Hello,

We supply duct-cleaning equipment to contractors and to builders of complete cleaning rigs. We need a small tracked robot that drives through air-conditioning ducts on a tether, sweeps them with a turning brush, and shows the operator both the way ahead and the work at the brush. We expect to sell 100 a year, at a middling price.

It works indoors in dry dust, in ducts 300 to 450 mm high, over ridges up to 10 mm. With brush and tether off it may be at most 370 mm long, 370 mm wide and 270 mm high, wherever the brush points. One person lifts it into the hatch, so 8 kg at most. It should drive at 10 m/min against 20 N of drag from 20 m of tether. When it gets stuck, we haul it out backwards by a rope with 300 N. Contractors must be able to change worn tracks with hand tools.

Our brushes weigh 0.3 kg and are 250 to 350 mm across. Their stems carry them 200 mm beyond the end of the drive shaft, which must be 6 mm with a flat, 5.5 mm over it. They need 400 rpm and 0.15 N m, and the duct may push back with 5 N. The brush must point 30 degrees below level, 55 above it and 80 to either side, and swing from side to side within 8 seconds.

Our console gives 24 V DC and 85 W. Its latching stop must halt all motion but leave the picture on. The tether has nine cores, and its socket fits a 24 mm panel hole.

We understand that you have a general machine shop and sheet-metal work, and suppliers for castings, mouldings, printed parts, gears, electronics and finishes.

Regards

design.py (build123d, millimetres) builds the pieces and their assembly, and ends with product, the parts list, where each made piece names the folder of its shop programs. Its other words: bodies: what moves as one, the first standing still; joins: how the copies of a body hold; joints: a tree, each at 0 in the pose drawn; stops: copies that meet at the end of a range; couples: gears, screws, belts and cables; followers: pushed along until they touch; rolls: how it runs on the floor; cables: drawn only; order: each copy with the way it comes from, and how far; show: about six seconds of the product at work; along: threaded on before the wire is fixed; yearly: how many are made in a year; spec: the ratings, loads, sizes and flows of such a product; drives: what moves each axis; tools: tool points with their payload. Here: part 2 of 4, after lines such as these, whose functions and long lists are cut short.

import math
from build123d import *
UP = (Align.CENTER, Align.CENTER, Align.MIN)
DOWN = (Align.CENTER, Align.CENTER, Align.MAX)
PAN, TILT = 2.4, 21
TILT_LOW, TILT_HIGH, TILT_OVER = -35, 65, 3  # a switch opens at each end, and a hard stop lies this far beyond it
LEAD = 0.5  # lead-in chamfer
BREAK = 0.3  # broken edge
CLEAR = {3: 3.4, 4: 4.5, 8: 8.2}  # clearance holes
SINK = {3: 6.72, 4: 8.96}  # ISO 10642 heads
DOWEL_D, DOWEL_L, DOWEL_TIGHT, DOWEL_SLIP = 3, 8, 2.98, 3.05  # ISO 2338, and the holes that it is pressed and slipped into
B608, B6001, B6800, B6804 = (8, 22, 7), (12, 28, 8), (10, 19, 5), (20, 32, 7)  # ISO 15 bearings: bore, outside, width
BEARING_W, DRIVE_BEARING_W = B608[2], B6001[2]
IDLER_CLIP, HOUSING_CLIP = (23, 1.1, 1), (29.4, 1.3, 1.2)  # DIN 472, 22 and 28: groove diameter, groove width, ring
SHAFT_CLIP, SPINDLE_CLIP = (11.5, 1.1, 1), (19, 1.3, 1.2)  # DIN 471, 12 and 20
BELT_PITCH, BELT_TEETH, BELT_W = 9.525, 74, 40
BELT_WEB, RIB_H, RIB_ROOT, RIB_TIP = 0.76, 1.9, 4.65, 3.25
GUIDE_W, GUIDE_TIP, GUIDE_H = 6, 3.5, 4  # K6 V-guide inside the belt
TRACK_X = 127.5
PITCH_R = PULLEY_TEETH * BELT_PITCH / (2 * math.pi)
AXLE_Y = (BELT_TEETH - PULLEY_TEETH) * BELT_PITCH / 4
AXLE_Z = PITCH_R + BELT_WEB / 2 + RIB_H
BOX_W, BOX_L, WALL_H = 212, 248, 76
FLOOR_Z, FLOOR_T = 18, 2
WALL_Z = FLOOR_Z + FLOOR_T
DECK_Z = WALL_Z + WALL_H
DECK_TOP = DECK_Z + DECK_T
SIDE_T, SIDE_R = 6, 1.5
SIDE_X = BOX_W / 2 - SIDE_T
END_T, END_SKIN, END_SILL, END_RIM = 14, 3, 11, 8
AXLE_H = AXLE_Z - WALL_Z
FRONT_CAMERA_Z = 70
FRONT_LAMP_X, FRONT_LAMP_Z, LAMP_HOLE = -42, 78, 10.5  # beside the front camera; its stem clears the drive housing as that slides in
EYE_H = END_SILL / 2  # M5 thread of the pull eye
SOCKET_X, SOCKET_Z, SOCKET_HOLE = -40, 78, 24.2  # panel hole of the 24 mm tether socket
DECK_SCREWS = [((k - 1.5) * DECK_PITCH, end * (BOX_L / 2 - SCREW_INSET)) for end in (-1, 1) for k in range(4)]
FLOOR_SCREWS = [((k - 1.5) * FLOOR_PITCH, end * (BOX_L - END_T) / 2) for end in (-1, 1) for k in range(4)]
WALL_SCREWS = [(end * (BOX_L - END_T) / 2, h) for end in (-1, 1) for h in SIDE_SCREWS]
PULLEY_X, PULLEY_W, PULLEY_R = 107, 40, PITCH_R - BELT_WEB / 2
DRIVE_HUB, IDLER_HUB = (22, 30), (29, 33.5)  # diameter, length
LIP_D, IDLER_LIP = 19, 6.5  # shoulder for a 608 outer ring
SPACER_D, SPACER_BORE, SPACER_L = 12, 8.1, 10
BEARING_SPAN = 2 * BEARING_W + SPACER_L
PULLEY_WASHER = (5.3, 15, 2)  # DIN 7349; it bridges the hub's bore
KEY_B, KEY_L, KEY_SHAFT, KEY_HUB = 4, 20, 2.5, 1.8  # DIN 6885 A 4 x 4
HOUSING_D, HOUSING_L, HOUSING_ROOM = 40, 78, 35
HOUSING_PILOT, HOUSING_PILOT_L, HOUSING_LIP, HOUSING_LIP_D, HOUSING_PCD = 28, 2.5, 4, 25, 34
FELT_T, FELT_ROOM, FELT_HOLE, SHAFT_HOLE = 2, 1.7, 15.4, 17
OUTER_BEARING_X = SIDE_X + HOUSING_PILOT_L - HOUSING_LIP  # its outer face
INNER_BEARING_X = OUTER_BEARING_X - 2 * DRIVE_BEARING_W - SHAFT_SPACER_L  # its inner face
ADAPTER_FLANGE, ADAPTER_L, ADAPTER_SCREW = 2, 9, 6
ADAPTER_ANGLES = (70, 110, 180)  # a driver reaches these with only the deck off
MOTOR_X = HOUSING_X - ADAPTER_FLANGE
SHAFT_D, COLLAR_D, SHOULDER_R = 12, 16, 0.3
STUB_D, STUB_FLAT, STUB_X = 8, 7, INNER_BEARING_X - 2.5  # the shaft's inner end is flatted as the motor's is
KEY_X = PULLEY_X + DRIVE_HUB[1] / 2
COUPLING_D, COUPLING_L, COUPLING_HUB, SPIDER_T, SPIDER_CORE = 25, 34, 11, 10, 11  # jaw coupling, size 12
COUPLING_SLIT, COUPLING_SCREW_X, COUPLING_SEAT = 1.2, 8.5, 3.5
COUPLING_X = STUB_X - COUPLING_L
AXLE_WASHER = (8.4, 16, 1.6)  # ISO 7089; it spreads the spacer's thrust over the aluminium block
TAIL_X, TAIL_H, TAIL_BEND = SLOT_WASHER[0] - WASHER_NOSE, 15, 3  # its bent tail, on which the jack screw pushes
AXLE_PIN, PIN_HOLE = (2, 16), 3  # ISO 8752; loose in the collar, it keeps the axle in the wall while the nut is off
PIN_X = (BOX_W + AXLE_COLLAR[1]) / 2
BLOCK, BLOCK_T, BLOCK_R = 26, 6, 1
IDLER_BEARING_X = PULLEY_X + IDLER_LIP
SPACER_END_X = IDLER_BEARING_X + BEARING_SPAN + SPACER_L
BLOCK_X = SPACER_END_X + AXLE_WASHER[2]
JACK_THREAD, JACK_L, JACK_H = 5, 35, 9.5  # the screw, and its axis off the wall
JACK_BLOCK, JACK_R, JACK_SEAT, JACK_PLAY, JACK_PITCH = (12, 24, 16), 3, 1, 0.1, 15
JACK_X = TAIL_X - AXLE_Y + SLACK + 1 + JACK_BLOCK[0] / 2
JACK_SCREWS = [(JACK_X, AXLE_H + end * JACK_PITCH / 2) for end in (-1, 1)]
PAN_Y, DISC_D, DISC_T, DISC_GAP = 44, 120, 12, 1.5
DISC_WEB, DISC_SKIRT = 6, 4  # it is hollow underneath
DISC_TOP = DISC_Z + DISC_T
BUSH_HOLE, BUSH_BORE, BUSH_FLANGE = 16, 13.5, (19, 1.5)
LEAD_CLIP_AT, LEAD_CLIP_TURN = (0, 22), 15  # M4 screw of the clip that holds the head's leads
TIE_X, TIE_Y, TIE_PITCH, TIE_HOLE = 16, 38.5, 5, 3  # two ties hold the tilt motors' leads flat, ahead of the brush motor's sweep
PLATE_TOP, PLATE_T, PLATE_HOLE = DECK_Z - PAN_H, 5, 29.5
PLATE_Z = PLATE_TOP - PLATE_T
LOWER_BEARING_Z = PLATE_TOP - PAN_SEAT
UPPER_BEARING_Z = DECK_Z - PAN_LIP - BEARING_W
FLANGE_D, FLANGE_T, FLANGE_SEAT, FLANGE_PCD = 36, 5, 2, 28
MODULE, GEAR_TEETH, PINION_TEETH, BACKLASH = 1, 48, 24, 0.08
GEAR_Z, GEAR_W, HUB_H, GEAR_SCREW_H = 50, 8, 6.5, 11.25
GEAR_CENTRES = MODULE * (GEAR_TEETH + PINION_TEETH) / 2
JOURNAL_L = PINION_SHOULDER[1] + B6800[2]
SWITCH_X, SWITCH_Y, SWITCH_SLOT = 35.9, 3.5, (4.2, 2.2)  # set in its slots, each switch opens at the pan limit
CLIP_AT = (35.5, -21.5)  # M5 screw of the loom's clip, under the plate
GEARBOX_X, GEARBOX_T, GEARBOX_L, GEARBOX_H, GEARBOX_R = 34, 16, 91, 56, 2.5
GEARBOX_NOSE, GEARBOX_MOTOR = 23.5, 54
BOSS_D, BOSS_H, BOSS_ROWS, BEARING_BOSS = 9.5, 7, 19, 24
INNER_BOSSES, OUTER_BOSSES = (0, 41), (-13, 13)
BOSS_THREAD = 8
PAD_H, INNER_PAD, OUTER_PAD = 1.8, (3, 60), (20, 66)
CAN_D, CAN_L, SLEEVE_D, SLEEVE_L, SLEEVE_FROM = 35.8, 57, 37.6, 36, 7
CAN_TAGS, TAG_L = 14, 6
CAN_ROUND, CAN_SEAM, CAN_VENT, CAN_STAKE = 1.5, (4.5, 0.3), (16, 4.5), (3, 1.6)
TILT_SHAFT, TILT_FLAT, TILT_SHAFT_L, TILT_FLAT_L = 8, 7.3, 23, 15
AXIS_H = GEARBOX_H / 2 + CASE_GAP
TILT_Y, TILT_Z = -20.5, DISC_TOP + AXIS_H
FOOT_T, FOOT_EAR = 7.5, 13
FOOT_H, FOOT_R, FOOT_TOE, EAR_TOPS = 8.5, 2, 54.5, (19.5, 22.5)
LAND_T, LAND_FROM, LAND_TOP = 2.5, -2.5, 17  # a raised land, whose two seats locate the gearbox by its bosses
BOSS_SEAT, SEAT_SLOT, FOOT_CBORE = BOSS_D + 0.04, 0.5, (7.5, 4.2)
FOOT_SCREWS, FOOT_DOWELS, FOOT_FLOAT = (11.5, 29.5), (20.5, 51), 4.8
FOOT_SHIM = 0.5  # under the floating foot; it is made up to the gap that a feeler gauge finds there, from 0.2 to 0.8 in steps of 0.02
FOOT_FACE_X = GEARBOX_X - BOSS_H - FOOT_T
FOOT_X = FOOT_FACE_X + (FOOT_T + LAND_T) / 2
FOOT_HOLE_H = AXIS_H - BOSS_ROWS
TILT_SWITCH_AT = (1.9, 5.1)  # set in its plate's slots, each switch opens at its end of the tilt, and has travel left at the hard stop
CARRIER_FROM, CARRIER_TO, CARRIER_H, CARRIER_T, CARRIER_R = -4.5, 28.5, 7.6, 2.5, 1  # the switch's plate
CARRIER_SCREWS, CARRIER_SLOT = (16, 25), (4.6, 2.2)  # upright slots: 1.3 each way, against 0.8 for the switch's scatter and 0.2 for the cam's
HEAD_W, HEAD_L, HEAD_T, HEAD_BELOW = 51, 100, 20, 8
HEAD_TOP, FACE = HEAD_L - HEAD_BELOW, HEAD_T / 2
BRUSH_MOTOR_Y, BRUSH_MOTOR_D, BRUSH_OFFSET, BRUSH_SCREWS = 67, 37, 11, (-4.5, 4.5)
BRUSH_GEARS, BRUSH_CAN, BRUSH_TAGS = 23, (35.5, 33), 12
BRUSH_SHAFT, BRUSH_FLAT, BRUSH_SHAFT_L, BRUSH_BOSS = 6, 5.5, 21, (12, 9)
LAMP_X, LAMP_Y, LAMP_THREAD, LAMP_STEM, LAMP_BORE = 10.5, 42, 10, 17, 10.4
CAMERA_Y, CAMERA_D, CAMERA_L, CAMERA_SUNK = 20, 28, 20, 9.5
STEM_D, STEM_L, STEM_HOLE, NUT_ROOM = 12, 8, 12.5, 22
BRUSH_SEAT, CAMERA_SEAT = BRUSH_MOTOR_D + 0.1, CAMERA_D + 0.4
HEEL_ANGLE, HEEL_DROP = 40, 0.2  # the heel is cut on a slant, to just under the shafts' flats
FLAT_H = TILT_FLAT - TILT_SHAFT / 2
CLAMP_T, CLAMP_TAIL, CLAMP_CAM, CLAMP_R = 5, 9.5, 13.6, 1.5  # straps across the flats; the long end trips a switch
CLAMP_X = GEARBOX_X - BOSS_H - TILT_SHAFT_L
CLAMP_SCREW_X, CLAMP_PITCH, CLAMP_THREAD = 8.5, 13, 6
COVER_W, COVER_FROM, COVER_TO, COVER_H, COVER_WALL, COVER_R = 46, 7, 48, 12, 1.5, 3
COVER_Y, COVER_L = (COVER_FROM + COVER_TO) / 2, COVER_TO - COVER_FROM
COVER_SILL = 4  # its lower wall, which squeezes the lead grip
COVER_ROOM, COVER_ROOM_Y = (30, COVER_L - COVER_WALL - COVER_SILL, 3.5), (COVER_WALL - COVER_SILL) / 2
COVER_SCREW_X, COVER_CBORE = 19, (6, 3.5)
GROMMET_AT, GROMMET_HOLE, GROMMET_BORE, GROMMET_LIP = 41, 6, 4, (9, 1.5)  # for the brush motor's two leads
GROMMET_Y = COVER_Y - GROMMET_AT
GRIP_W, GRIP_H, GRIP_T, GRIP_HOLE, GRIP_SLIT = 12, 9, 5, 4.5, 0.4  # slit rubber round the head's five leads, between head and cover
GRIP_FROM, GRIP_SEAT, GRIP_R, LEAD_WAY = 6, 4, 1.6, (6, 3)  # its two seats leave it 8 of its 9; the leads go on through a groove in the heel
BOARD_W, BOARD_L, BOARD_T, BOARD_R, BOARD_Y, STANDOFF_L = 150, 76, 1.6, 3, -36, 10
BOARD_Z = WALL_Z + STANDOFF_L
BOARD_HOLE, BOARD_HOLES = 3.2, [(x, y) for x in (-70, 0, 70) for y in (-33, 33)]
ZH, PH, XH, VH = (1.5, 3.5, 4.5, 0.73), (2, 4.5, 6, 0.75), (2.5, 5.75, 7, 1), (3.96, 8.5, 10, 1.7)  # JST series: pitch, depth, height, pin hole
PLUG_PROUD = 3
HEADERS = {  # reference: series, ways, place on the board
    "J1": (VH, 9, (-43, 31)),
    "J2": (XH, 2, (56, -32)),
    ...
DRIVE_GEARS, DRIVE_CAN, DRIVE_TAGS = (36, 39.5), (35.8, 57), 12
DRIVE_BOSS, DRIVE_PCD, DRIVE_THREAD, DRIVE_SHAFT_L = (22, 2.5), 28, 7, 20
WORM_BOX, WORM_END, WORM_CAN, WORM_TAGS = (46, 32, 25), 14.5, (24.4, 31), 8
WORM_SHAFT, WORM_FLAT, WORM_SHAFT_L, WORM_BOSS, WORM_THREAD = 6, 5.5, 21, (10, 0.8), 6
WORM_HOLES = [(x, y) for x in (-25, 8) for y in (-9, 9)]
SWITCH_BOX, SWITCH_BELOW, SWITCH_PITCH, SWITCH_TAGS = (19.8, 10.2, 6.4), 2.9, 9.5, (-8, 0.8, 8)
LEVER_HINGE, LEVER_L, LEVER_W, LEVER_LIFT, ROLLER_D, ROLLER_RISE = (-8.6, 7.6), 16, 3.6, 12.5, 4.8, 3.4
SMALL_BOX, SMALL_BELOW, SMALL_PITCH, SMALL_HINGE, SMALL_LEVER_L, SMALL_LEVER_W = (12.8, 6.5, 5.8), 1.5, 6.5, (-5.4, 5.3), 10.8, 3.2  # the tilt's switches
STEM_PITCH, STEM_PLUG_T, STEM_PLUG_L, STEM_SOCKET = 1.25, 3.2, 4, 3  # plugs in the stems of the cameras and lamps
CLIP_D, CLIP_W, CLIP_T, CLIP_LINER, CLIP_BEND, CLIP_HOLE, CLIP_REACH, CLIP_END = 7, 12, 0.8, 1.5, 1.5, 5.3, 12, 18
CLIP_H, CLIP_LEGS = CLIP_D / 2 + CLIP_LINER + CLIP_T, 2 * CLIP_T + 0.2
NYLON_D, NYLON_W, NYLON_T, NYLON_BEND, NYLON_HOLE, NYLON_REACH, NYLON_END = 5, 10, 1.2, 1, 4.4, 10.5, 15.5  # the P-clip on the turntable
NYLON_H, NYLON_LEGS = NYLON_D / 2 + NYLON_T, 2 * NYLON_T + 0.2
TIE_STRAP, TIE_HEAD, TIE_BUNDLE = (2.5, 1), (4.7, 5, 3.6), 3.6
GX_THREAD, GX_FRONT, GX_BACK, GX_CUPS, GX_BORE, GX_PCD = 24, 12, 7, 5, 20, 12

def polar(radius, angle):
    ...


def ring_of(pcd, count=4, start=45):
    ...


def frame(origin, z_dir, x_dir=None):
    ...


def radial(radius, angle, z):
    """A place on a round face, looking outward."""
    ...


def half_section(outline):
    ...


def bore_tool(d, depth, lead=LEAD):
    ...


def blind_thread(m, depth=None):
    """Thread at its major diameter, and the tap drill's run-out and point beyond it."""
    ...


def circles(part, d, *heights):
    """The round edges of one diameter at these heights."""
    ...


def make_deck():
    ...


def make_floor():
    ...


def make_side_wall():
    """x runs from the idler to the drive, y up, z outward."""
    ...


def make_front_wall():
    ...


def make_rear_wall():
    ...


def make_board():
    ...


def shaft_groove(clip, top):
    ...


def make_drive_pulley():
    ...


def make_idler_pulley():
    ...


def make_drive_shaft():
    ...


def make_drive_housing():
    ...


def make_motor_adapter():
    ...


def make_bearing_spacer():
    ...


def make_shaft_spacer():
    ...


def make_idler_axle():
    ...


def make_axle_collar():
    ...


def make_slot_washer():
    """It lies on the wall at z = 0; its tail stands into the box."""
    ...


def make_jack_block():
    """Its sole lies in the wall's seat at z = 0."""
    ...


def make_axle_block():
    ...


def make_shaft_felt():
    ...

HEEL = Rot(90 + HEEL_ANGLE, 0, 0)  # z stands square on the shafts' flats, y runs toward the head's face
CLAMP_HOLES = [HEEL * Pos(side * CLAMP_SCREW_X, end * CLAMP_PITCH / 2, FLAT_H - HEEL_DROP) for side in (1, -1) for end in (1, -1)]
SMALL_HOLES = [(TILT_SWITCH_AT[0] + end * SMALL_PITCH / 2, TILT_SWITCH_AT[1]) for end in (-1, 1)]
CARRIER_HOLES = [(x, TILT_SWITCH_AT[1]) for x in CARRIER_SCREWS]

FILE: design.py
def foot_outline(shim=0):
    """x runs back from the tilt axis, y up from the turntable. The ears' ramps are the hard stops: the head's underside lands on the front one, its cover on the rear one."""
    with BuildSketch(mode=Mode.PRIVATE) as outline:
        Rectangle(FOOT_TOE, FOOT_H, align=(Align.MIN, Align.MIN))
        for x, height in zip(INNER_BOSSES, EAR_TOPS):
            with Locations((x, 0)):
                Rectangle(FOOT_EAR, height, align=(Align.CENTER, Align.MIN))
        fillet(outline.vertices().filter_by(lambda v: 0.01 < v.Y < FOOT_H + 0.01), FOOT_R)
        with Locations(Location((0, AXIS_H), TILT_OVER - TILT_LOW)), Locations((0, -HEAD_BELOW)):  # the head at its lowest
            Rectangle(2 * HEAD_T, HEAD_BELOW, align=(Align.CENTER, Align.MIN), mode=Mode.SUBTRACT)
        with Locations(Location((0, AXIS_H), 90 - TILT_HIGH - TILT_OVER)), Locations((COVER_Y, -FACE - COVER_H)):  # the cover at its lowest
            Rectangle(COVER_L, COVER_H, align=(Align.CENTER, Align.MIN), mode=Mode.SUBTRACT)
        if shim:
            Rectangle(2 * FOOT_TOE, 2 * shim, mode=Mode.SUBTRACT)
    return outline.sketch


def boss_seats():
    """The front one locates the gearbox; the rear one is a little longer, and only keeps it from turning."""
    with BuildSketch(mode=Mode.PRIVATE) as seats:
        with Locations((INNER_BOSSES[0], FOOT_HOLE_H)):
            Circle(BOSS_SEAT / 2)
        with Locations((INNER_BOSSES[1], FOOT_HOLE_H)):
            SlotOverall(BOSS_SEAT + SEAT_SLOT, BOSS_SEAT)
    return seats.sketch


def foot(shim=0):
    """The right one; the face toward the head lies on z = 0."""
    with BuildPart() as block:
        extrude(foot_outline(shim), FOOT_T + LAND_T)
        with BuildSketch(Plane.XY.offset(FOOT_T)):
            add(boss_seats())
            with Locations((LAND_FROM, 0)):
                Rectangle(FOOT_EAR, AXIS_H, align=(Align.MAX, Align.MIN))
            with Locations((0, LAND_TOP)):  # room for the gearbox's bearing
                Rectangle(FOOT_EAR, FOOT_EAR, align=(Align.CENTER, Align.MIN))
        extrude(amount=LAND_T, mode=Mode.SUBTRACT)
        with Locations(*[frame((x, FOOT_HOLE_H, 0), (0, 0, -1)) for x in INNER_BOSSES]):
            CounterBoreHole(CLEAR[4] / 2, FOOT_CBORE[0] / 2, FOOT_CBORE[1])
        with Locations(*[frame((x, y, 0), (0, 0, -1)) for x, y in CARRIER_HOLES]):
            add(blind_thread(2), mode=Mode.SUBTRACT)
        with Locations(*sole(FOOT_SCREWS)):
            Hole(4 / 2)
    return block.part


def sole(places, side=1, shim=0):
    return [frame((x, shim, side * (FOOT_X - FOOT_FACE_X)), (0, -1, 0)) for x in places]


def make_gearbox_foot():
    """Its dowels set the tilt axis on the turntable."""
    with BuildPart() as block:
        add(foot())
        with Locations(*sole(FOOT_DOWELS)):
            CounterSinkHole(DOWEL_SLIP / 2, DOWEL_SLIP / 2 + BREAK, counter_sink_angle=90)
    return block.part


def make_floating_foot():
    """It has no dowels: the head's bore lines its gearbox up with the other, a shim fills the gap under it, and its screws are tightened last."""
    with BuildPart() as block:
        add(mirror(foot(FOOT_SHIM), Plane.XY, mode=Mode.PRIVATE))
    return block.part


def shim_outline():
    with BuildSketch(mode=Mode.PRIVATE) as outline:
        with Locations((-FOOT_EAR / 2, 0)):
            RectangleRounded(FOOT_TOE + FOOT_EAR / 2, FOOT_T + LAND_T, 1, align=(Align.MIN, Align.CENTER))
    return outline.sketch


def make_foot_shim():
    with BuildPart() as shim:
        extrude(shim_outline(), FOOT_SHIM)
        with Locations(*[(x, 0) for x in FOOT_SCREWS]):
            Hole(FOOT_FLOAT / 2)
    return shim.part


def carrier_outline():
    with BuildSketch(mode=Mode.PRIVATE) as outline:
        with Locations((CARRIER_FROM, TILT_SWITCH_AT[1])):
            RectangleRounded(CARRIER_TO - CARRIER_FROM, CARRIER_H, CARRIER_R, align=(Align.MIN, Align.CENTER))
        with Locations(*CARRIER_HOLES):
            SlotOverall(*CARRIER_SLOT, rotation=90, mode=Mode.SUBTRACT)
    return outline.sketch


def make_switch_plate():
    """It carries a tilt switch, and slides up and down on the foot's inner face; x and y are the foot's."""
    with BuildPart() as plate:
        extrude(carrier_outline(), CARRIER_T)
        with Locations(*SMALL_HOLES):
            Hole(2 / 2)
    return plate.part


def clamp_section():
    """x runs across the shaft, y up from its flat."""
    with BuildSketch(mode=Mode.PRIVATE) as section:
        with Locations((-CLAMP_TAIL, 0)):
            Rectangle(CLAMP_TAIL + CLAMP_CAM - CLAMP_T / 2, CLAMP_T, align=(Align.MIN, Align.MIN))
        fillet(section.vertices().group_by(Axis.X)[0], CLAMP_R)
        with Locations((CLAMP_CAM - CLAMP_T / 2, CLAMP_T / 2)):
            Circle(CLAMP_T / 2)
    return section.sketch


def make_pivot_clamp():
    """It is as wide as the shaft's flat is long, so it holds the head endwise too; z runs along the shaft."""
    with BuildPart() as clamp:
        extrude(clamp_section(), TILT_FLAT_L)
        with Locations(*[frame((end * CLAMP_PITCH / 2, CLAMP_T, CLAMP_SCREW_X - CLAMP_X), (0, 1, 0)) for end in (-1, 1)]):
            Hole(CLEAR[3] / 2)
    return clamp.part


def make_head():
    with BuildPart() as head:
        with Locations((0, HEAD_TOP - HEAD_L / 2)):
            Box(HEAD_W, HEAD_L, HEAD_T)
        chamfer(head.faces().sort_by(Axis.Z)[-1].edges(), LEAD)
        with Locations(frame((0, BRUSH_MOTOR_Y, -FACE), (0, 0, -1))):
            add(bore_tool(BRUSH_SEAT, HEAD_T), mode=Mode.SUBTRACT)
        with Locations((0, CAMERA_Y, FACE)):
            add(bore_tool(CAMERA_SEAT, CAMERA_SUNK, BREAK), mode=Mode.SUBTRACT)
            Hole(STEM_HOLE / 2)
        with Locations((0, CAMERA_Y, FACE - CAMERA_SUNK - END_SKIN)):  # room for the camera's nut
            Cylinder(NUT_ROOM / 2, HEAD_T, align=DOWN, mode=Mode.SUBTRACT)
        with BuildSketch(Plane.XY.offset(-FACE)):  # seat of the lead grip
            with Locations((0, GRIP_FROM)):
                RectangleRounded(GRIP_W, GRIP_T + 2 * GRIP_R, GRIP_R, align=(Align.CENTER, Align.MIN))
        extrude(amount=GRIP_SEAT, mode=Mode.SUBTRACT)
        with Locations((0, 0, -FACE)):  # groove for the leads
            Box(LEAD_WAY[0], 2 * GRIP_FROM, LEAD_WAY[1], align=UP, mode=Mode.SUBTRACT)
        with Locations((-LAMP_X, LAMP_Y), (LAMP_X, LAMP_Y)):
            Hole(LAMP_THREAD / 2)
        with Locations(*[frame((side * HEAD_W / 2, 0, 0), (side, 0, 0)) for side in (-1, 1)]):
            add(bore_tool(TILT_SHAFT, HEAD_W / 2), mode=Mode.SUBTRACT)
        with Locations(*[frame((0, HEAD_TOP, z), (0, 1, 0)) for z in BRUSH_SCREWS]):
            Hole(4 / 2, HEAD_TOP - BRUSH_MOTOR_Y)
        with Locations(HEEL * Pos(0, 0, FLAT_H - HEEL_DROP)):
            Box(HEAD_W, 2 * HEAD_T, HEAD_T, align=UP, mode=Mode.SUBTRACT)
        with Locations(*CLAMP_HOLES):
            add(blind_thread(3, CLAMP_THREAD), mode=Mode.SUBTRACT)
        with Locations(*[frame((side * COVER_SCREW_X, COVER_Y, -FACE), (0, 0, -1)) for side in (-1, 1)]):
            add(blind_thread(3), mode=Mode.SUBTRACT)
    return head.part


def make_head_cover():
    """It is open at z = 0."""
    with BuildPart() as cover:
        with BuildSketch():
            RectangleRounded(COVER_W, COVER_L, COVER_R)
        extrude(amount=COVER_H)
        with BuildSketch():
            with Locations((0, COVER_ROOM_Y)):
                RectangleRounded(*COVER_ROOM)
        extrude(amount=COVER_H - COVER_WALL, mode=Mode.SUBTRACT)
        with Locations((0, COVER_L / 2)):  # seat of the lead grip
            Box(GRIP_W, 3 * COVER_SILL, GRIP_SEAT, align=UP, mode=Mode.SUBTRACT)
        with Locations((0, GROMMET_Y)):
            Hole(GROMMET_HOLE / 2)
        with Locations((-COVER_SCREW_X, 0, COVER_H), (COVER_SCREW_X, 0, COVER_H)):
            CounterBoreHole(CLEAR[3] / 2, COVER_CBORE[0] / 2, COVER_CBORE[1])
    return cover.part


def make_lead_grip():
    """As it is cut, before the cover squeezes it."""
    with BuildPart() as grip:
        Box(GRIP_W, GRIP_H, GRIP_T, align=UP)
        Hole(GRIP_HOLE / 2)
        Box(GRIP_W, GRIP_SLIT, GRIP_T, align=(Align.MIN, Align.CENTER, Align.MIN), mode=Mode.SUBTRACT)
    return grip.part


# ======== Bought units


def on_belt(s, h):
    """The point s along the pitch line from the top of the pulley at -x, and h outside it."""
    run, wrap = 2 * AXLE_Y, math.pi * PITCH_R
    way, s = (1, s) if s < run + wrap else (-1, s - run - wrap)
    turn = max(s - run, 0) / PITCH_R
    return way * (min(s, run) - AXLE_Y + (PITCH_R + h) * math.sin(turn)), way * (PITCH_R + h) * math.cos(turn)


def ribbed_loop(side):
    """One face of the belt: 1 the outer ribs, -1 the inner teeth."""
    land, tip = side * BELT_WEB / 2, side * (BELT_WEB / 2 + RIB_H)
    rib = [(-RIB_ROOT / 2, land), (-RIB_TIP / 2, tip), (RIB_TIP / 2, tip), (RIB_ROOT / 2, land)]
    edges = []
    for k in range(BELT_TEETH):
        s = (k + 0.5) * BELT_PITCH
        corners = [on_belt(s + u, h) for u, h in rib]
        middle, following = (on_belt((s + u) % (BELT_TEETH * BELT_PITCH), land) for u in (BELT_PITCH / 2, BELT_PITCH - RIB_ROOT / 2))
        straight = max(abs(corners[-1][0]), abs(following[0])) < AXLE_Y
        edges += [Edge.make_line(a, b) for a, b in zip(corners, corners[1:])]
        edges.append(Edge.make_line(corners[-1], following) if straight else Edge.make_three_point_arc(corners[-1], middle, following))
    return Wire(edges)


def make_track_belt():
    with BuildPart() as belt:
        extrude(Pos(0, 0, -BELT_W / 2) * Face(ribbed_loop(1), [ribbed_loop(-1)]), BELT_W, dir=(0, 0, 1))
        with BuildSketch(mode=Mode.PRIVATE) as pitch_line:
            SlotCenterToCenter(2 * AXLE_Y, 2 * PITCH_R)
        with BuildSketch(Plane((0, PITCH_R, 0), x_dir=(0, 0, 1), z_dir=(-1, 0, 0))):  # V-guide
            foot, tip = -BELT_WEB / 2, -BELT_WEB / 2 - GUIDE_H
            Polygon((-GUIDE_W / 2, 0), (-GUIDE_W / 2, foot), (-GUIDE_TIP / 2, tip), (GUIDE_TIP / 2, tip), (GUIDE_W / 2, foot), (GUIDE_W / 2, 0), align=None)
        sweep(path=pitch_line.wire())
    return belt.part


def can(d, length, tags, boss_d=10):
    """A motor can that goes down from z = 0, with its rear bearing and two solder tags."""
    with BuildPart(mode=Mode.PRIVATE) as motor:
        Cylinder(d / 2, length, align=DOWN)
        fillet(circles(motor, d, -length), 1)
        with Locations((0, 0, -length)):
            Cylinder(boss_d / 2, 3, align=DOWN)
            with Locations((-tags, 0), (tags, 0)):
                Box(0.5, 3, TAG_L, align=DOWN)
    return motor.part


def flatted_shaft(d, flat, length, flat_l, inside):
    """An output shaft that stands length above z = 0; its flat looks to +x."""
    with BuildPart() as shaft:
        revolve(half_section([(0, -inside), (d, -inside), (d, length, 0.4), (0, length)]), Axis.Z)
        with Locations((flat, 0, length)):
            Box(d, d, flat_l, align=DOWN, mode=Mode.SUBTRACT)
    return shaft.part


def make_drive_motor():
    d, length = DRIVE_GEARS
    with BuildPart() as motor:
        Cylinder(d / 2, length, align=DOWN)
        chamfer(motor.edges().filter_by(GeomType.CIRCLE), 0.4)
        Cylinder(DRIVE_BOSS[0] / 2, DRIVE_BOSS[1], align=UP)
        with Locations((0, 0, -length)):
            add(can(*DRIVE_CAN, DRIVE_TAGS))
        with Locations(*ring_of(DRIVE_PCD)):
            Hole(3 / 2, DRIVE_THREAD)
        Hole(STUB_D / 2 + 0.05, DRIVE_THREAD)
    return motor.part


def sectors(inside, angles):
    """Jaws or legs of the coupling: each takes an eighth of the circle."""
    with BuildSketch(mode=Mode.PRIVATE) as shape:
        for angle in angles:
            Polygon((0, 0), polar(COUPLING_D, angle - 22.5), polar(COUPLING_D, angle + 22.5), align=None)
        Circle(COUPLING_D / 2, mode=Mode.INTERSECT)
        Circle(inside / 2, mode=Mode.SUBTRACT)
    return shape.sketch


COUPLING_SCREW = frame((COUPLING_SCREW_X, COUPLING_SEAT, COUPLING_HUB / 2), (0, 1, 0))


def make_coupling():
    """One hub: a flatted bore, a slit that its screw draws shut, and two jaws."""
    with BuildPart() as hub:
        with BuildSketch():
            Circle(COUPLING_D / 2)
            with BuildSketch(mode=Mode.SUBTRACT):
                Circle(STUB_D / 2)
                with Locations((-STUB_FLAT, 0)):
                    Rectangle(STUB_D, STUB_D, mode=Mode.SUBTRACT)
            Rectangle(COUPLING_D, COUPLING_SLIT, align=(Align.MIN, Align.CENTER), mode=Mode.SUBTRACT)
        extrude(amount=COUPLING_HUB)
        with BuildSketch(Plane.XY.offset(COUPLING_HUB)):
            add(sectors(SPIDER_CORE, (90, 270)))
        extrude(amount=(COUPLING_L + SPIDER_T) / 2 - COUPLING_HUB)
        with Locations(COUPLING_SCREW):
            Hole(3 / 2)
            Hole(CLEAR[3] / 2, COUPLING_SEAT)
            Cylinder(3, COUPLING_D, align=UP, mode=Mode.SUBTRACT)
    return hub.part


def make_coupling_spider():
    with BuildPart() as spider:
        with BuildSketch():
            add(sectors(SPIDER_CORE - 1, range(45, 360, 90)))
            Circle(SPIDER_CORE / 2)
        extrude(amount=SPIDER_T)
    return spider.part


def make_pan_motor():
    length, width, height = WORM_BOX
    with BuildPart() as motor:
        with BuildSketch():
            with Locations((WORM_END - length / 2, 0)):
                RectangleRounded(length, width, 3)
        extrude(amount=-height)
        Cylinder(WORM_BOSS[0] / 2, WORM_BOSS[1], align=UP)
        with Locations(frame((WORM_END - length, 0, -height / 2), (1, 0, 0), (0, 1, 0))):
            add(can(*WORM_CAN, WORM_TAGS, 7))
        with Locations(*WORM_HOLES):
            Hole(3 / 2, WORM_THREAD)
        Hole(WORM_SHAFT / 2 + 0.05, height - 2)
    return motor.part


def gearbox_half(pad, bosses):
    """One casting of the flat gearbox. Its outer face lies on z = 0; x runs from the output to the motor."""
    middle, (start, end) = GEARBOX_L / 2 - GEARBOX_NOSE, pad
    spots = [(x, row * BOSS_ROWS) for x in bosses for row in (-1, 1)]
    with BuildPart() as case:
        with BuildSketch():
            with Locations((middle, 0)):
                RectangleRounded(GEARBOX_L, GEARBOX_H, GEARBOX_R)
        extrude(amount=-GEARBOX_T / 2)
        fillet(case.edges().group_by(Axis.Z)[-1], 0.6)
        chamfer(case.edges().group_by(Axis.Z)[0], 0.25)  # the split line
        with BuildSketch():
            with Locations(((start + end) / 2, 0)):
                RectangleRounded(end - start, 2 * BOSS_ROWS + 6, 3)
        extrude(amount=PAD_H)
        with Locations(*spots):
            Cylinder(BOSS_D / 2, BOSS_H, align=UP)
        Cylinder(BEARING_BOSS / 2, BOSS_H - 1, align=UP)
        chamfer(circles(case, BOSS_D, BOSS_H) + circles(case, BEARING_BOSS, BOSS_H - 1), LEAD)
        with Locations(*[(x, y, BOSS_H) for x, y in spots]):
            Hole(4 / 2, BOSS_THREAD)
    return case.part


def make_tilt_gearbox():
    with BuildPart() as case:
        add(gearbox_half(INNER_PAD, INNER_BOSSES))
        with Locations((GEARBOX_L / 2 - GEARBOX_NOSE, 0)):  # heads of the case screws
            with GridLocations(GEARBOX_L - 8, GEARBOX_H - 8, 2, 2):
                Cone(2.5, 1.6, 0.8, align=UP)
        Hole(TILT_SHAFT / 2 + 0.03)
    return case.part


def make_tilt_gearbox_back():
    with BuildPart() as case:
        add(gearbox_half(OUTER_PAD, OUTER_BOSSES))
        Hole(TILT_SHAFT / 2 + 0.03, GEARBOX_T)
        Cylinder(TILT_SHAFT, BOSS_H - 1, align=UP)  # the blind end of the output bearing
    return case.part


def make_tilt_motor():
    with BuildPart() as motor:
        add(can(CAN_D, CAN_L, CAN_TAGS, 13))
        fillet(circles(motor, CAN_D, 0), CAN_ROUND)
        seam, width = CAN_SEAM
        extrude(shaft_groove((CAN_D - 2 * width,), seam - CAN_L), width, mode=Mode.SUBTRACT)  # seam of the end cap
        with BuildSketch(*[Plane(radial(CAN_D / 2, angle, -SLEEVE_FROM - SLEEVE_L - CAN_VENT[1] / 3)) for angle in (0, 180)]):  # vents over the brushes
            SlotOverall(*CAN_VENT, rotation=90)
        extrude(amount=-CAN_VENT[1], mode=Mode.SUBTRACT)
        with Locations(*[radial(CAN_D / 2, angle, -CAN_L) for angle in (35, 145, 215, 325)]):  # staked end cap
            Box(CAN_STAKE[0], CAN_STAKE[0], CAN_STAKE[1], mode=Mode.SUBTRACT)
    return motor.part


def make_flux_sleeve():
    with BuildPart() as sleeve:
        Cylinder(SLEEVE_D / 2, SLEEVE_L, align=DOWN)
        Hole(CAN_D / 2)
    return sleeve.part


def make_brush_gearbox():
    """The front plate lies on z = 0; the shaft stands off its middle toward +y."""
    with BuildPart() as gearbox:
        Cylinder(BRUSH_MOTOR_D / 2, BRUSH_GEARS, align=DOWN)
        with BuildSketch():
            Circle(12.5)
            Circle(11.7, mode=Mode.SUBTRACT)
        extrude(amount=-0.5, mode=Mode.SUBTRACT)
        with Locations(*ring_of(31, 6, 0)):
            Hole(3 / 2, 3)
        with Locations(*ring_of(31, 2, 18)):  # case screws
            Hole(2.6, 0.3)
            Box(3, 0.7, 2, mode=Mode.SUBTRACT)
            Box(0.7, 3, 2, mode=Mode.SUBTRACT)
        with Locations((0, BRUSH_OFFSET, -0.5)):
            Cylinder(BRUSH_BOSS[0] / 2, BRUSH_BOSS[1] + 0.5, align=UP)
        chamfer(circles(gearbox, BRUSH_BOSS[0], BRUSH_BOSS[1]), 0.8)
        with Locations((0, BRUSH_OFFSET)):
            Hole(BRUSH_SHAFT / 2 + 0.03, 10)
    return gearbox.part


def make_brush_motor():
    with BuildPart() as motor:
        add(can(*BRUSH_CAN, BRUSH_TAGS))
        with Locations(*[radial(BRUSH_CAN[0] / 2, angle, -BRUSH_CAN[1]) for angle in (70, 110, 250, 290)]):  # staked end cap
            Box(3, 4, 2.5, mode=Mode.SUBTRACT)
    return motor.part


CAMERA_PLUG, LAMP_PLUG = (Pos(0, 0, STEM_SOCKET - STEM_PLUG_L - stem) for stem in (STEM_L, LAMP_STEM))


def stem_plug(ways):
    with BuildPart() as plug:
        Box((ways + 1.4) * STEM_PITCH, STEM_PLUG_T, STEM_PLUG_L, align=UP)
        chamfer(plug.edges().filter_by(Axis.Z).sort_by(Axis.Y)[0], 0.8)  # its key
    return plug.part


def make_camera():
    with BuildPart() as camera:
        revolve(half_section([(0, -STEM_L), (STEM_D, -STEM_L, LEAD), (STEM_D, 0), (CAMERA_D, 0, BREAK), (CAMERA_D, CAMERA_L, 1), (24.5, CAMERA_L), (24.5, CAMERA_L - 0.4),
                              (22, CAMERA_L - 0.4), (22, CAMERA_L - 2), (12, CAMERA_L - 2), (8, CAMERA_L - 5), (0, CAMERA_L - 4)]), Axis.Z)
        with Locations(CAMERA_PLUG):
            add(stem_plug(3), mode=Mode.SUBTRACT)
    return camera.part


def make_camera_window():
    with BuildPart() as window:
        Cylinder(22 / 2, 1.6, align=UP)
    return window.part


def panel_nut(thread, flats, height):
    with BuildPart() as nut:
        with BuildSketch():
            RegularPolygon(flats / 2, 6, major_radius=False)
            Circle(thread / 2, mode=Mode.SUBTRACT)
        extrude(amount=height)
    return nut.part


def make_lamp():
    with BuildPart() as lamp:
        revolve(half_section([(0, -LAMP_STEM), (LAMP_THREAD, -LAMP_STEM, LEAD), (LAMP_THREAD, 0), (17.6, 0), (17.6, 0.5), (12, 1.2), (12, 4, BREAK), (LAMP_BORE, 4), (LAMP_BORE, 1),
                              (0, 1)]), Axis.Z)
        with Locations(LAMP_PLUG):
            add(stem_plug(2), mode=Mode.SUBTRACT)
    return lamp.part


def make_lamp_emitter():
    with BuildPart() as emitter:
        Cylinder(LAMP_BORE / 2, 2, align=UP)
    return emitter.part


def make_lamp_lens():
    radius = (LAMP_BORE + 0.06) / 2  # tight in the bezel
    with BuildPart() as lens:
        with BuildSketch(Plane.XZ):
            with BuildLine():
                Polyline((0, 4), (0, 0), (radius, 0), (radius, 1.2))
                TangentArc((0, 4), (radius, 1.2), tangent=(1, 0))
            make_face()
        revolve(axis=Axis.Z)
    return lens.part


GX_PINS = [*ring_of(GX_PCD, 8, 22.5), (0, 0)]

def make_tether_socket():
    """It has nine pins; its flange bears on the inside of the wall at z = 0."""
    with BuildPart() as socket:
        revolve(half_section([(0, -GX_BACK), (GX_BORE, -GX_BACK), (GX_BORE, -2.5), (28, -2.5), (28, 0), (GX_THREAD, 0), (GX_THREAD, GX_FRONT, 0.4),
                              (GX_BORE, GX_FRONT), (GX_BORE, 1), (0, 1)]), Axis.Z)
        with Locations((0, GX_BORE / 2, 1)):  # keyway for the plug
            Box(2.2, 1.2, GX_FRONT, align=UP, mode=Mode.SUBTRACT)
        with Locations(*[(x, y, -GX_BACK - GX_CUPS) for x, y in GX_PINS]):
            Cylinder(0.75, GX_BACK + GX_CUPS + GX_FRONT - 2, align=UP)
    return socket.part


def make_pull_eye():
    with BuildPart() as eye:
        revolve(half_section([(0, -10), (5, -10, LEAD), (5, 0), (11, 0), (11, 2), (7, 4), (0, 4)]), Axis.Z)
        with Locations((0, 0, 10.5)):
            Torus(7, 2, rotation=(0, 90, 0))
    return eye.part


def switch_case(box, below, pitch, hinge, lever_w):
    """A microswitch: its origin lies between its two holes, its lever at +y."""
    length, height, thick = box
    with BuildPart() as case:
        with Locations((0, height / 2 - below)):
            Box(length, height, thick, align=UP)
        chamfer(case.edges().filter_by(Axis.Z), 0.4)
        with Locations((-pitch / 2, 0), (pitch / 2, 0)):
            Hole(2.2 / 2)
        with Locations((hinge[0] / 4, height - below - 1.4, thick / 2)):  # the plunger's guide
            Box(2.6, 2.8, 1.7, mode=Mode.SUBTRACT)
        with Locations((*hinge, thick / 2)):
            Cylinder(0.65, lever_w + 0.2, mode=Mode.SUBTRACT)
    return case.part


def roller_lever(hinge, length, width, middle):
    with BuildPart() as lever:
        with Locations(Location((*hinge, middle), (0, 0, LEVER_LIFT))):
            Cylinder(0.6, width)
            with Locations((length / 2, 0)):
                Box(length, 0.3, width)
            with Locations(*[(length, ROLLER_RISE / 2 + 0.3, side * (width / 2 - 0.15)) for side in (-1, 1)]):
                Box(2, ROLLER_RISE + 0.9, 0.3)
            with Locations((length, ROLLER_RISE)):
                Cylinder(ROLLER_D / 2, width - 0.6)
        with Locations(Location((hinge[0] / 4, hinge[1], middle), (90, 0, 0))):  # plunger
            Cylinder(0.8, -hinge[0] / 3)
    return lever.part


def make_limit_switch():
    with BuildPart() as case:
        add(switch_case(SWITCH_BOX, SWITCH_BELOW, SWITCH_PITCH, LEVER_HINGE, LEVER_W))
        with Locations(*[(x, -SWITCH_BELOW - TAG_L / 2, SWITCH_BOX[2] / 2) for x in SWITCH_TAGS]):
            Box(0.5, TAG_L, 3.2)
    return case.part


def make_switch_lever():
    return roller_lever(LEVER_HINGE, LEVER_L, LEVER_W, SWITCH_BOX[2] / 2)


def make_tilt_switch():
    return switch_case(SMALL_BOX, SMALL_BELOW, SMALL_PITCH, SMALL_HINGE, SMALL_LEVER_W)


def make_tilt_lever():
    return roller_lever(SMALL_HINGE, SMALL_LEVER_L, SMALL_LEVER_W, SMALL_BOX[2] / 2)


def header_length(series, ways):
    return (ways + 1) * series[0]


def make_header(series, ways):
    with BuildPart() as header:
        Box(header_length(series, ways), series[1], series[2], align=UP)
        with Locations((0, 0, 2)):
            Box(header_length(series, ways) - 1.5, series[1] - 1.5, series[2], align=UP, mode=Mode.SUBTRACT)
            with Locations((0, -series[1] / 2)):  # keyway
                Box(1.6, 2, series[2], align=UP, mode=Mode.SUBTRACT)
    return header.part


def make_plug(series, ways):
    with BuildPart() as plug:
        with Locations((0, 0, 2)):
            Box(header_length(series, ways) - 1.5, series[1] - 1.5, series[2] - 2 + PLUG_PROUD, align=UP)
            with Locations((0, 1 - series[1] / 2)):  # key
                Box(1.4, 2, series[2] - 2, align=UP)
    return plug.part


def make_cable_bush():
    depth = DISC_WEB - FLANGE_SEAT
    with BuildPart() as bush:
        revolve(half_section([(BUSH_BORE, -depth), (BUSH_HOLE + 0.06, -depth, BREAK), (BUSH_HOLE + 0.06, 0), (BUSH_FLANGE[0], 0), (*BUSH_FLANGE, LEAD), (BUSH_BORE, BUSH_FLANGE[1], 1)]), Axis.Z)
    return bush.part


def make_grommet():
    d, lip = GROMMET_LIP
    with BuildPart() as grommet:
        revolve(half_section([(GROMMET_BORE, -COVER_WALL - lip, BREAK), (d, -COVER_WALL - lip, LEAD), (d, -COVER_WALL), (GROMMET_HOLE, -COVER_WALL), (GROMMET_HOLE, 0), (d, 0),
                              (d, lip, LEAD), (GROMMET_BORE, lip, BREAK)]), Axis.Z)
    return grommet.part


def clip_band(height, width, thickness, inner_bend, hole, reach, end):
    """A P-clip: the leads run along y at this height over x = 0."""
    loop, bend, upper = height - thickness / 2, inner_bend + thickness / 2, 1.5 * thickness + 0.2
    fall = math.degrees(math.asin((height - upper - bend) / (loop + bend)))
    x = polar(loop + bend, fall)[0]
    with BuildPart() as band:
        with BuildLine(Plane.XZ) as path:
            Line((end, thickness / 2), (0, thickness / 2))
            CenterArc((0, height), loop, -90, -270 - fall)
            CenterArc((x, upper + bend), bend, 180 - fall, 90 + fall)
            Line((x, upper), (end, upper))
        with BuildSketch(Plane((end, 0, thickness / 2), x_dir=(0, 1, 0), z_dir=(-1, 0, 0))):
            Rectangle(width, thickness)
        sweep(path=path.line)
        with Locations((reach, 0)):
            Cylinder(hole / 2, width, mode=Mode.SUBTRACT)
        fillet(band.edges().filter_by(Axis.Z).group_by(Axis.X)[-1], 0.4 * width)
    return band.part


def make_clip_band():
    return clip_band(CLIP_H, CLIP_W, CLIP_T, CLIP_BEND, CLIP_HOLE, CLIP_REACH, CLIP_END)


def make_lead_clip():
    return clip_band(NYLON_H, NYLON_W, NYLON_T, NYLON_BEND, NYLON_HOLE, NYLON_REACH, NYLON_END)


def make_cable_tie():
    """Drawn tight round the leads and the turntable's web, whose top lies at z = 0; its head is underneath."""
    width, thickness = TIE_STRAP
    inside, low = TIE_PITCH - thickness, -DISC_WEB
    with BuildPart() as tie:
        with BuildSketch(Plane.YZ) as strap:
            with Locations((0, low - thickness)):
                Rectangle(inside + 2 * thickness, TIE_BUNDLE - low + 2 * thickness, align=(Align.CENTER, Align.MIN))
            with Locations((0, low)):
                Rectangle(inside, TIE_BUNDLE - low, align=(Align.CENTER, Align.MIN), mode=Mode.SUBTRACT)
            outer, inner = strap.vertices().group_by(Axis.Y)[:-3:-1]
            fillet(outer, 2 * thickness)
            fillet(inner, thickness)
        extrude(amount=width / 2, both=True)
        with Locations((0, TIE_PITCH / 2, low)):
            Box(*TIE_HEAD, align=DOWN)
    return tie.part


def make_clip_liner():
    with BuildPart() as liner:
        with BuildSketch(Plane.YZ) as channel:  # it grips the band's edges
            with Locations((0, CLIP_T + CLIP_LINER)):
                Rectangle(CLIP_W + 2.4, CLIP_T + CLIP_LINER + 0.8, align=(Align.CENTER, Align.MAX))
            with Locations((0, CLIP_T / 2)):
                Rectangle(CLIP_W + 0.1, CLIP_T + 0.1, mode=Mode.SUBTRACT)
            with Locations((0, -0.5)):
                Rectangle(CLIP_W - 4, 1.2, mode=Mode.SUBTRACT)
        extrude(amount=4.4)
        revolve(channel.sketch, Axis((0, 0, CLIP_H), (0, 1, 0)), 278)
        split(bisect_by=Plane.XY)
    return liner.part


# ======== Standard parts


def key_socket(flats, depth, top):
    with BuildSketch(Plane.XY.offset(top), mode=Mode.PRIVATE) as hexagon:
        RegularPolygon(flats / 2, 6, major_radius=False)
    extrude(hexagon.sketch, -depth, mode=Mode.SUBTRACT)


def sunk_screw(m, length):
    with BuildPart() as screw:
        revolve(half_section([(0, 0), (SINK[m], 0), (m, (m - SINK[m]) / 2), (m, -length, m / 10), (0, -length)]), Axis.Z)
        key_socket({3: 2, 4: 2.5}[m], 0.44 * m, 0)
    return screw.part


def cap_screw(m, length):
    head, flats = {2: (3.8, 1.5), 3: (5.5, 2.5), 4: (7, 3), 5: (8.5, 4)}[m]
    with BuildPart() as screw:
        revolve(half_section([(0, m), (head, m, m / 10), (head, 0), (m, 0), (m, -length, 0.12 * m), (0, -length)]), Axis.Z)
        key_socket(flats, 0.55 * m, m)
    return screw.part


def button_screw(length):
    """ISO 7380, M3."""
    with BuildPart() as screw:
        with BuildSketch(Plane.XZ):
            with BuildLine():
                Polyline((1.15, 1.65), (0, 1.65), (0, -length), (1.15, -length), (1.5, 0.35 - length), (1.5, 0), (2.85, 0), (2.85, 0.25))
                RadiusArc((2.85, 0.25), (1.15, 1.65), -3)
            make_face()
        revolve(axis=Axis.Z)
        key_socket(2, 1, 1.65)
    return screw.part


def make_jack_screw():
    """ISO 4017, M5."""
    with BuildPart() as screw:
        revolve(half_section([(0, 0), (JACK_THREAD, 0), (JACK_THREAD, -JACK_L, 0.6), (0, -JACK_L)]), Axis.Z)
        with BuildSketch():
            RegularPolygon(8 / 2, 6, major_radius=False)
        extrude(amount=3.5)
    return screw.part


def set_screw(m, length):
    """ISO 4026."""
    with BuildPart() as screw:
        revolve(half_section([(0, 0), (m, 0), (m, -length, 0.12 * m), (0, -length)]), Axis.Z)
        key_socket(m / 2, 0.39 * length, 0)
    return screw.part


def make_lock_nut():
    """ISO 7040, M8."""
    with BuildPart() as nut:
        revolve(half_section([(8, 0), (13, 0), (15.1, 0.8), (15.1, 6), (13, 6.8), (12.2, 6.8), (12.2, 9.2, 0.9), (8, 9.2)]), Axis.Z)
        with BuildSketch():
            RegularPolygon(13 / 2, 6, major_radius=False)
        extrude(amount=9.2, mode=Mode.INTERSECT)
    return nut.part


def plain_ring(bore, outside, thickness):
    with BuildPart() as ring:
        Cylinder(outside / 2, thickness, align=UP)
        Hole(bore / 2)
    return ring.part


def make_dowel():
    with BuildPart() as dowel:
        revolve(half_section([(0, 0), (DOWEL_D, 0, BREAK), (DOWEL_D, DOWEL_L, BREAK), (0, DOWEL_L)]), Axis.Z)
    return dowel.part


def make_key():
    with BuildPart() as key:
        with BuildSketch():
            SlotOverall(KEY_L, KEY_B)
        extrude(amount=KEY_B)
    return key.part


def inner_ring(size, land):
    bore, _, width = size
    with BuildPart() as ring:
        revolve(half_section([(bore, 0, BREAK), (land, 0), (land, width), (bore, width, BREAK)]), Axis.Z)
    return ring.part


def outer_ring(size, land, seal):
    """With its two seals, which lie below the ring's faces."""
    _, outside, width = size
    with BuildPart() as ring:
        revolve(half_section([(land + 0.1, 0.3), (seal, 0.3), (seal, 0), (outside, 0, BREAK), (outside, width, BREAK), (seal, width), (seal, width - 0.3), (land + 0.1, width - 0.3)]), Axis.Z)
    return ring.part


def bore_clip(clip, band, lug):
    """DIN 472."""
    outer = clip[0] / 2
    with BuildPart() as ring:
        with BuildSketch():
            Circle(outer)
            with Locations((0, -band / 5)):
                Circle(outer - 0.8 * band, mode=Mode.SUBTRACT)
            with Locations(*[polar(outer - lug / 2 - 0.1, angle) for angle in (243, 297)]):
                Circle(lug / 2 - 0.1)
                Circle(1, mode=Mode.SUBTRACT)
            Rectangle(0.45 * outer, 2 * outer, align=(Align.CENTER, Align.MAX), mode=Mode.SUBTRACT)
        extrude(amount=clip[2])
    return ring.part


def shaft_clip(clip, band, lug):
    """DIN 471."""
    inner = clip[0] / 2
    with BuildPart() as ring:
        with BuildSketch():
            with Locations((0, band / 5)):
                Circle(inner + 0.8 * band)
            with Locations(*[polar(inner + lug / 2 - 0.1, angle) for angle in (247, 293)]):
                Circle(lug / 2)
                Circle(lug / 4, mode=Mode.SUBTRACT)
            Circle(inner, mode=Mode.SUBTRACT)
            Rectangle(0.5 * inner, 2 * inner, align=(Align.CENTER, Align.MAX), mode=Mode.SUBTRACT)
        extrude(amount=clip[2])
    return ring.part


def make_axle_pin():
    """ISO 8752, as it sits in its hole."""
    d, length = AXLE_PIN
    with BuildPart() as pin:
        revolve(half_section([(0.6 * d, -length / 2), (d, -length / 2, 0.2), (d, length / 2, 0.2), (0.6 * d, length / 2)]), Axis.Z)
        Box(d, 0.12 * d, length, align=(Align.MIN, Align.CENTER, Align.CENTER), mode=Mode.SUBTRACT)
    return pin.part


# ======== Places

DOWNWARD = Rot(180, 0, 0)
SIDES = [Rot(0, 0, 0), Rot(0, 0, 180)]  # right, left: one side is the other turned round
WALLS = [side * frame((SIDE_X, 0, WALL_Z), (1, 0, 0), (0, 1, 0)) for side in SIDES]
DRIVES = [side * frame((0, AXLE_Y, AXLE_Z), (1, 0, 0), (0, 1, 0)) for side in SIDES]
IDLERS = [side * frame((0, -AXLE_Y, AXLE_Z), (1, 0, 0), (0, 1, 0)) for side in SIDES]
JACKS = [wall * frame((JACK_X, AXLE_H, JACK_SEAT), (0, 0, -1), (1, 0, 0)) for wall in WALLS]
JACK_TIPS = [wall * frame((TAIL_X - AXLE_Y, AXLE_H, -JACK_H), (1, 0, 0), (0, 1, 0)) for wall in WALLS]
REAR_WALL = frame((0, BOX_L / 2, WALL_Z), (0, -1, 0), (1, 0, 0))
SOCKET = frame((SOCKET_X, BOX_L / 2 - END_SKIN, SOCKET_Z), (0, 1, 0), (-1, 0, 0))
PAN_AXIS = Pos(0, PAN_Y)
TURRET = PAN_AXIS * Rot(0, 0, PAN)
PINION = PAN_AXIS * Pos(0, -GEAR_CENTRES) * Rot(0, 0, 180 / PINION_TEETH - PAN * GEAR_TEETH / PINION_TEETH)
PINION_BEARING = PINION * Pos(0, 0, GEAR_Z - JOURNAL_L)
PAN_MOTOR = PAN_AXIS * frame((0, -GEAR_CENTRES, PLATE_TOP), (0, 0, -1), (0, 1, 0))
SWITCHES = [PAN_AXIS * frame((SWITCH_X, SWITCH_Y, PLATE_Z), (0, 0, -1), (0, -1, 0)), PAN_AXIS * frame((-SWITCH_X, SWITCH_Y, PLATE_Z - SWITCH_BOX[2]), (0, 0, 1), (0, -1, 0))]
CLIP = PAN_AXIS * Pos(*CLIP_AT, PLATE_Z) * Rot(0, 180, 0) * Pos(-CLIP_REACH, 0)
LEAD_CLIP = TURRET * Pos(*LEAD_CLIP_AT, DISC_TOP) * Rot(0, 0, 180 - LEAD_CLIP_TURN) * Pos(-NYLON_REACH, 0)
GEARBOXES = [TURRET * frame((side * GEARBOX_X, TILT_Y, TILT_Z), (-side, 0, 0), (0, 1, 0)) for side in (1, -1)]
TILT_MOTORS = [gearbox * Pos(GEARBOX_MOTOR, 0, -GEARBOX_T - PAD_H) for gearbox in GEARBOXES]
FEET = [TURRET * frame((side * FOOT_FACE_X, TILT_Y, DISC_TOP), (1, 0, 0), (0, 1, 0)) for side in (1, -1)]
TILT_SWITCHES = [place * Pos(*TILT_SWITCH_AT, z) for place, z in zip(FEET, (-CARRIER_T - SMALL_BOX[2], CARRIER_T))]
HEAD = TURRET * Pos(0, TILT_Y, TILT_Z) * Rot(90 - TILT, 0, 0)
CLAMPS = [HEAD * HEEL * frame((side * CLAMP_X, 0, FLAT_H), (side, 0, 0), (0, side, 0)) for side in (1, -1)]  # the right one's cam points forward, the left one's back
COVER = HEAD * frame((0, COVER_Y, -FACE), (0, 0, -1), (1, 0, 0))
BRUSH_MOTOR = HEAD * Pos(0, BRUSH_MOTOR_Y, FACE)
BRUSH = BRUSH_MOTOR * Pos(0, BRUSH_OFFSET)
CAMERAS = [frame((0, -BOX_L / 2, FRONT_CAMERA_Z), (0, -1, 0), (1, 0, 0)), HEAD * Pos(0, CAMERA_Y, FACE - CAMERA_SUNK)]
LAMPS = [*[HEAD * Pos(side * LAMP_X, LAMP_Y, FACE) for side in (1, -1)], frame((FRONT_LAMP_X, -BOX_L / 2, FRONT_LAMP_Z), (0, -1, 0), (1, 0, 0))]
BOARD = Pos(0, BOARD_Y, BOARD_Z)
SOCKETS = {name: BOARD * Pos(*place, BOARD_T) for name, (_, _, place) in HEADERS.items()}
HUBS = [drive * place for drive in DRIVES for place in (Pos(0, 0, COUPLING_X) * Rot(0, 0, 90), Pos(0, 0, STUB_X) * Rot(0, 180, 0))]
DRIVE_BEARINGS = [drive * Pos(0, 0, x) for drive in DRIVES for x in (OUTER_BEARING_X - DRIVE_BEARING_W, INNER_BEARING_X)]
BEARINGS = [idler * Pos(0, 0, x) for idler in IDLERS for x in (IDLER_BEARING_X, IDLER_BEARING_X + BEARING_W + SPACER_L)]
PAN_BEARINGS = [PAN_AXIS * Pos(0, 0, z) for z in (UPPER_BEARING_Z, LOWER_BEARING_Z)]


def copies(piece, places):
    return [place * piece for place in places]


def headers_of(series, ways):
    return [name for name, kind in HEADERS.items() if kind[:2] == (series, ways)]


def sockets(series, ways):
    return [SOCKETS[name] for name in headers_of(series, ways)]


if __name__ == "__main__":
    m3x8, m3x10, m3x12, m4x12 = sunk_screw(3, 8), sunk_screw(3, 10), sunk_screw(3, 12), sunk_screw(4, 12)
    m2x8, clamping, button, grub, dowel = cap_screw(2, 8), cap_screw(3, 10), button_screw(6), set_screw(4, 5), make_dowel()
    assembly = Compound(children=[
        Pos(0, 0, FLOOR_Z) * make_floor(),  # Floor-1
        Pos(0, 0, DECK_Z) * make_deck(),  # Deck-1
        *copies(make_side_wall(), WALLS),  # Side wall
        SIDES[1] * REAR_WALL * make_front_wall(),  # Front wall-1
        REAR_WALL * make_rear_wall(),  # Rear wall-1
        *copies(m4x12, [wall * Pos(x, y, SIDE_T) for wall in WALLS for x, y in WALL_SCREWS]),  # Wall screw
        *copies(button_screw(8), [Pos(x, y, FLOOR_Z) * DOWNWARD for x, y in FLOOR_SCREWS]),  # Floor screw
        *copies(m3x8, [Pos(x, y, DECK_TOP) for x, y in DECK_SCREWS]),  # Deck screw
        SOCKET * make_tether_socket(),  # Tether socket-1
        SOCKET * Pos(0, 0, END_SKIN) * panel_nut(GX_THREAD, 27, 2),  # Socket nut-1
        REAR_WALL * Pos(0, EYE_H) * DOWNWARD * make_pull_eye(),  # Pull eye-1
        *copies(make_camera(), CAMERAS),  # Camera
        *copies(make_camera_window(), [camera * Pos(0, 0, CAMERA_L - 2) for camera in CAMERAS]),  # Camera window
        *copies(panel_nut(STEM_D, 15, 3), [camera * Pos(0, 0, -END_SKIN) * DOWNWARD for camera in CAMERAS]),  # Camera nut
        *copies(stem_plug(3), [camera * CAMERA_PLUG for camera in CAMERAS]),  # Camera plug
        BOARD * make_board(),  # Control board-1
        *copies(panel_nut(3, 5.5, STANDOFF_L), [BOARD * Pos(x, y, -STANDOFF_L) for x, y in BOARD_HOLES]),  # Standoff
        *copies(button, [Pos(x, BOARD_Y + y, FLOOR_Z) * DOWNWARD for x, y in BOARD_HOLES]),  # Standoff screw
        *copies(button, [BOARD * Pos(x, y, BOARD_T) for x, y in BOARD_HOLES]),  # Board screw
        *copies(make_header(VH, 9), sockets(VH, 9)),  # Tether header
        *copies(make_plug(VH, 9), sockets(VH, 9)),  # Tether plug
        *copies(make_header(XH, 2), sockets(XH, 2)),  # Two way header
        *copies(make_plug(XH, 2), sockets(XH, 2)),  # Two way plug
        *copies(make_header(XH, 3), sockets(XH, 3)),  # Three way header
        *copies(make_plug(XH, 3), sockets(XH, 3)),  # Three way plug
        *copies(make_header(PH, 2), sockets(PH, 2)),  # Signal header
        *copies(make_plug(PH, 2), sockets(PH, 2)),  # Signal plug
        *copies(make_header(ZH, 2), sockets(ZH, 2)),  # Lamp lead header
        *copies(make_plug(ZH, 2), sockets(ZH, 2)),  # Lamp lead plug
        *copies(make_track_belt(), [side * frame((TRACK_X, 0, AXLE_Z), (1, 0, 0), (0, 1, 0)) for side in SIDES]),  # Track belt
        *copies(make_drive_housing(), DRIVES),  # Drive housing
        *copies(m3x12, [drive * Pos(x, y, BOX_W / 2) for drive in DRIVES for x, y in ring_of(HOUSING_PCD)]),  # Housing screw
        *copies(make_shaft_felt(), [drive * Pos(0, 0, SIDE_X + HOUSING_PILOT_L - (FELT_T - FELT_ROOM) / 2) for drive in DRIVES]),  # Shaft felt
        *copies(make_motor_adapter(), [drive * Pos(0, 0, MOTOR_X) for drive in DRIVES]),  # Motor adapter
        *copies(m3x8, [drive * radial(HOUSING_D / 2, angle, MOTOR_X + ADAPTER_SCREW) for drive in DRIVES for angle in ADAPTER_ANGLES]),  # Adapter screw
        *copies(make_drive_motor(), [drive * Pos(0, 0, MOTOR_X) for drive in DRIVES]),  # Drive motor
        *copies(flatted_shaft(STUB_D, STUB_FLAT, DRIVE_SHAFT_L, 15, DRIVE_THREAD - 0.1), [drive * Pos(0, 0, MOTOR_X) * Rot(0, 0, -90) for drive in DRIVES]),  # Drive motor shaft
        *copies(button_screw(14), [drive * Pos(x, y, MOTOR_X + ADAPTER_L) for drive in DRIVES for x, y in ring_of(DRIVE_PCD)]),  # Drive motor screw
        *copies(make_coupling(), HUBS),  # Coupling
        *copies(make_coupling_spider(), [drive * Pos(0, 0, COUPLING_X + (COUPLING_L - SPIDER_T) / 2) for drive in DRIVES]),  # Coupling spider
        *copies(clamping, [hub * COUPLING_SCREW for hub in HUBS]),  # Coupling screw
        *copies(make_drive_shaft(), DRIVES),  # Drive shaft
        *copies(make_key(), [drive * radial(SHAFT_D / 2 - KEY_SHAFT, 0, KEY_X) for drive in DRIVES]),  # Key
        *copies(make_drive_pulley(), [drive * Pos(0, 0, PULLEY_X) for drive in DRIVES]),  # Drive pulley
        *copies(plain_ring(*PULLEY_WASHER), [drive * Pos(0, 0, PULLEY_X + DRIVE_HUB[1]) for drive in DRIVES]),  # Pulley washer
        *copies(cap_screw(5, 10), [drive * Pos(0, 0, PULLEY_X + DRIVE_HUB[1] + PULLEY_WASHER[2]) for drive in DRIVES]),  # Pulley screw
        *copies(inner_ring(B6001, 17.1), DRIVE_BEARINGS),  # Drive bearing inner ring
        *copies(outer_ring(B6001, 17.1, HOUSING_LIP_D), DRIVE_BEARINGS),  # Drive bearing outer ring
        *copies(make_shaft_spacer(), [drive * Pos(0, 0, INNER_BEARING_X + DRIVE_BEARING_W) for drive in DRIVES]),  # Shaft spacer
        *copies(bore_clip(HOUSING_CLIP, 2.9, 4.8), [drive * Pos(0, 0, INNER_BEARING_X - HOUSING_CLIP[2]) for drive in DRIVES]),  # Housing circlip
        *copies(shaft_clip(SHAFT_CLIP, 1.8, 3.3), [drive * Pos(0, 0, INNER_BEARING_X - SHAFT_CLIP[2]) * Rot(0, 0, 180) for drive in DRIVES]),  # Shaft circlip
        *copies(inner_ring(B608, 12.5), BEARINGS),  # Track bearing inner ring
        *copies(outer_ring(B608, 12.5, LIP_D), BEARINGS),  # Track bearing outer ring
        *copies(make_bearing_spacer(), [bearing * Pos(0, 0, BEARING_W) for bearing in BEARINGS]),  # Bearing spacer
        *copies(bore_clip(IDLER_CLIP, 2.5, 4.2), [idler * Pos(0, 0, IDLER_BEARING_X + BEARING_SPAN) for idler in IDLERS]),  # Bore circlip
        *copies(make_idler_axle(), IDLERS),  # Idler axle
        *copies(make_slot_washer(), [idler * Pos(0, 0, SIDE_X) * DOWNWARD for idler in IDLERS]),  # Slot washer
        *copies(make_jack_block(), JACKS),  # Jack block
        *copies(m4x12, [wall * Pos(x, y, SIDE_T) for wall in WALLS for x, y in JACK_SCREWS]),  # Jack block screw
        *copies(make_jack_screw(), [tip * Pos(0, 0, JACK_L) for tip in JACK_TIPS]),  # Jack screw
        *copies(panel_nut(JACK_THREAD, 8, 4.7), [tip * Pos(0, 0, AXLE_Y - TAIL_X + JACK_X + JACK_BLOCK[0] / 2) for tip in JACK_TIPS]),  # Jack nut
        *copies(make_axle_collar(), IDLERS),  # Axle collar
        *copies(make_axle_pin(), [idler * radial(0, 90, PIN_X) for idler in IDLERS]),  # Axle pin
        *copies(make_idler_pulley(), [idler * Pos(0, 0, PULLEY_X) for idler in IDLERS]),  # Idler pulley
        *copies(plain_ring(*AXLE_WASHER), [idler * Pos(0, 0, SPACER_END_X) for idler in IDLERS]),  # Axle washer
        *copies(make_axle_block(), [idler * Pos(0, 0, BLOCK_X) for idler in IDLERS]),  # Axle block
        *copies(make_lock_nut(), [idler * Pos(0, 0, BLOCK_X + BLOCK_T) for idler in IDLERS]),  # Axle nut
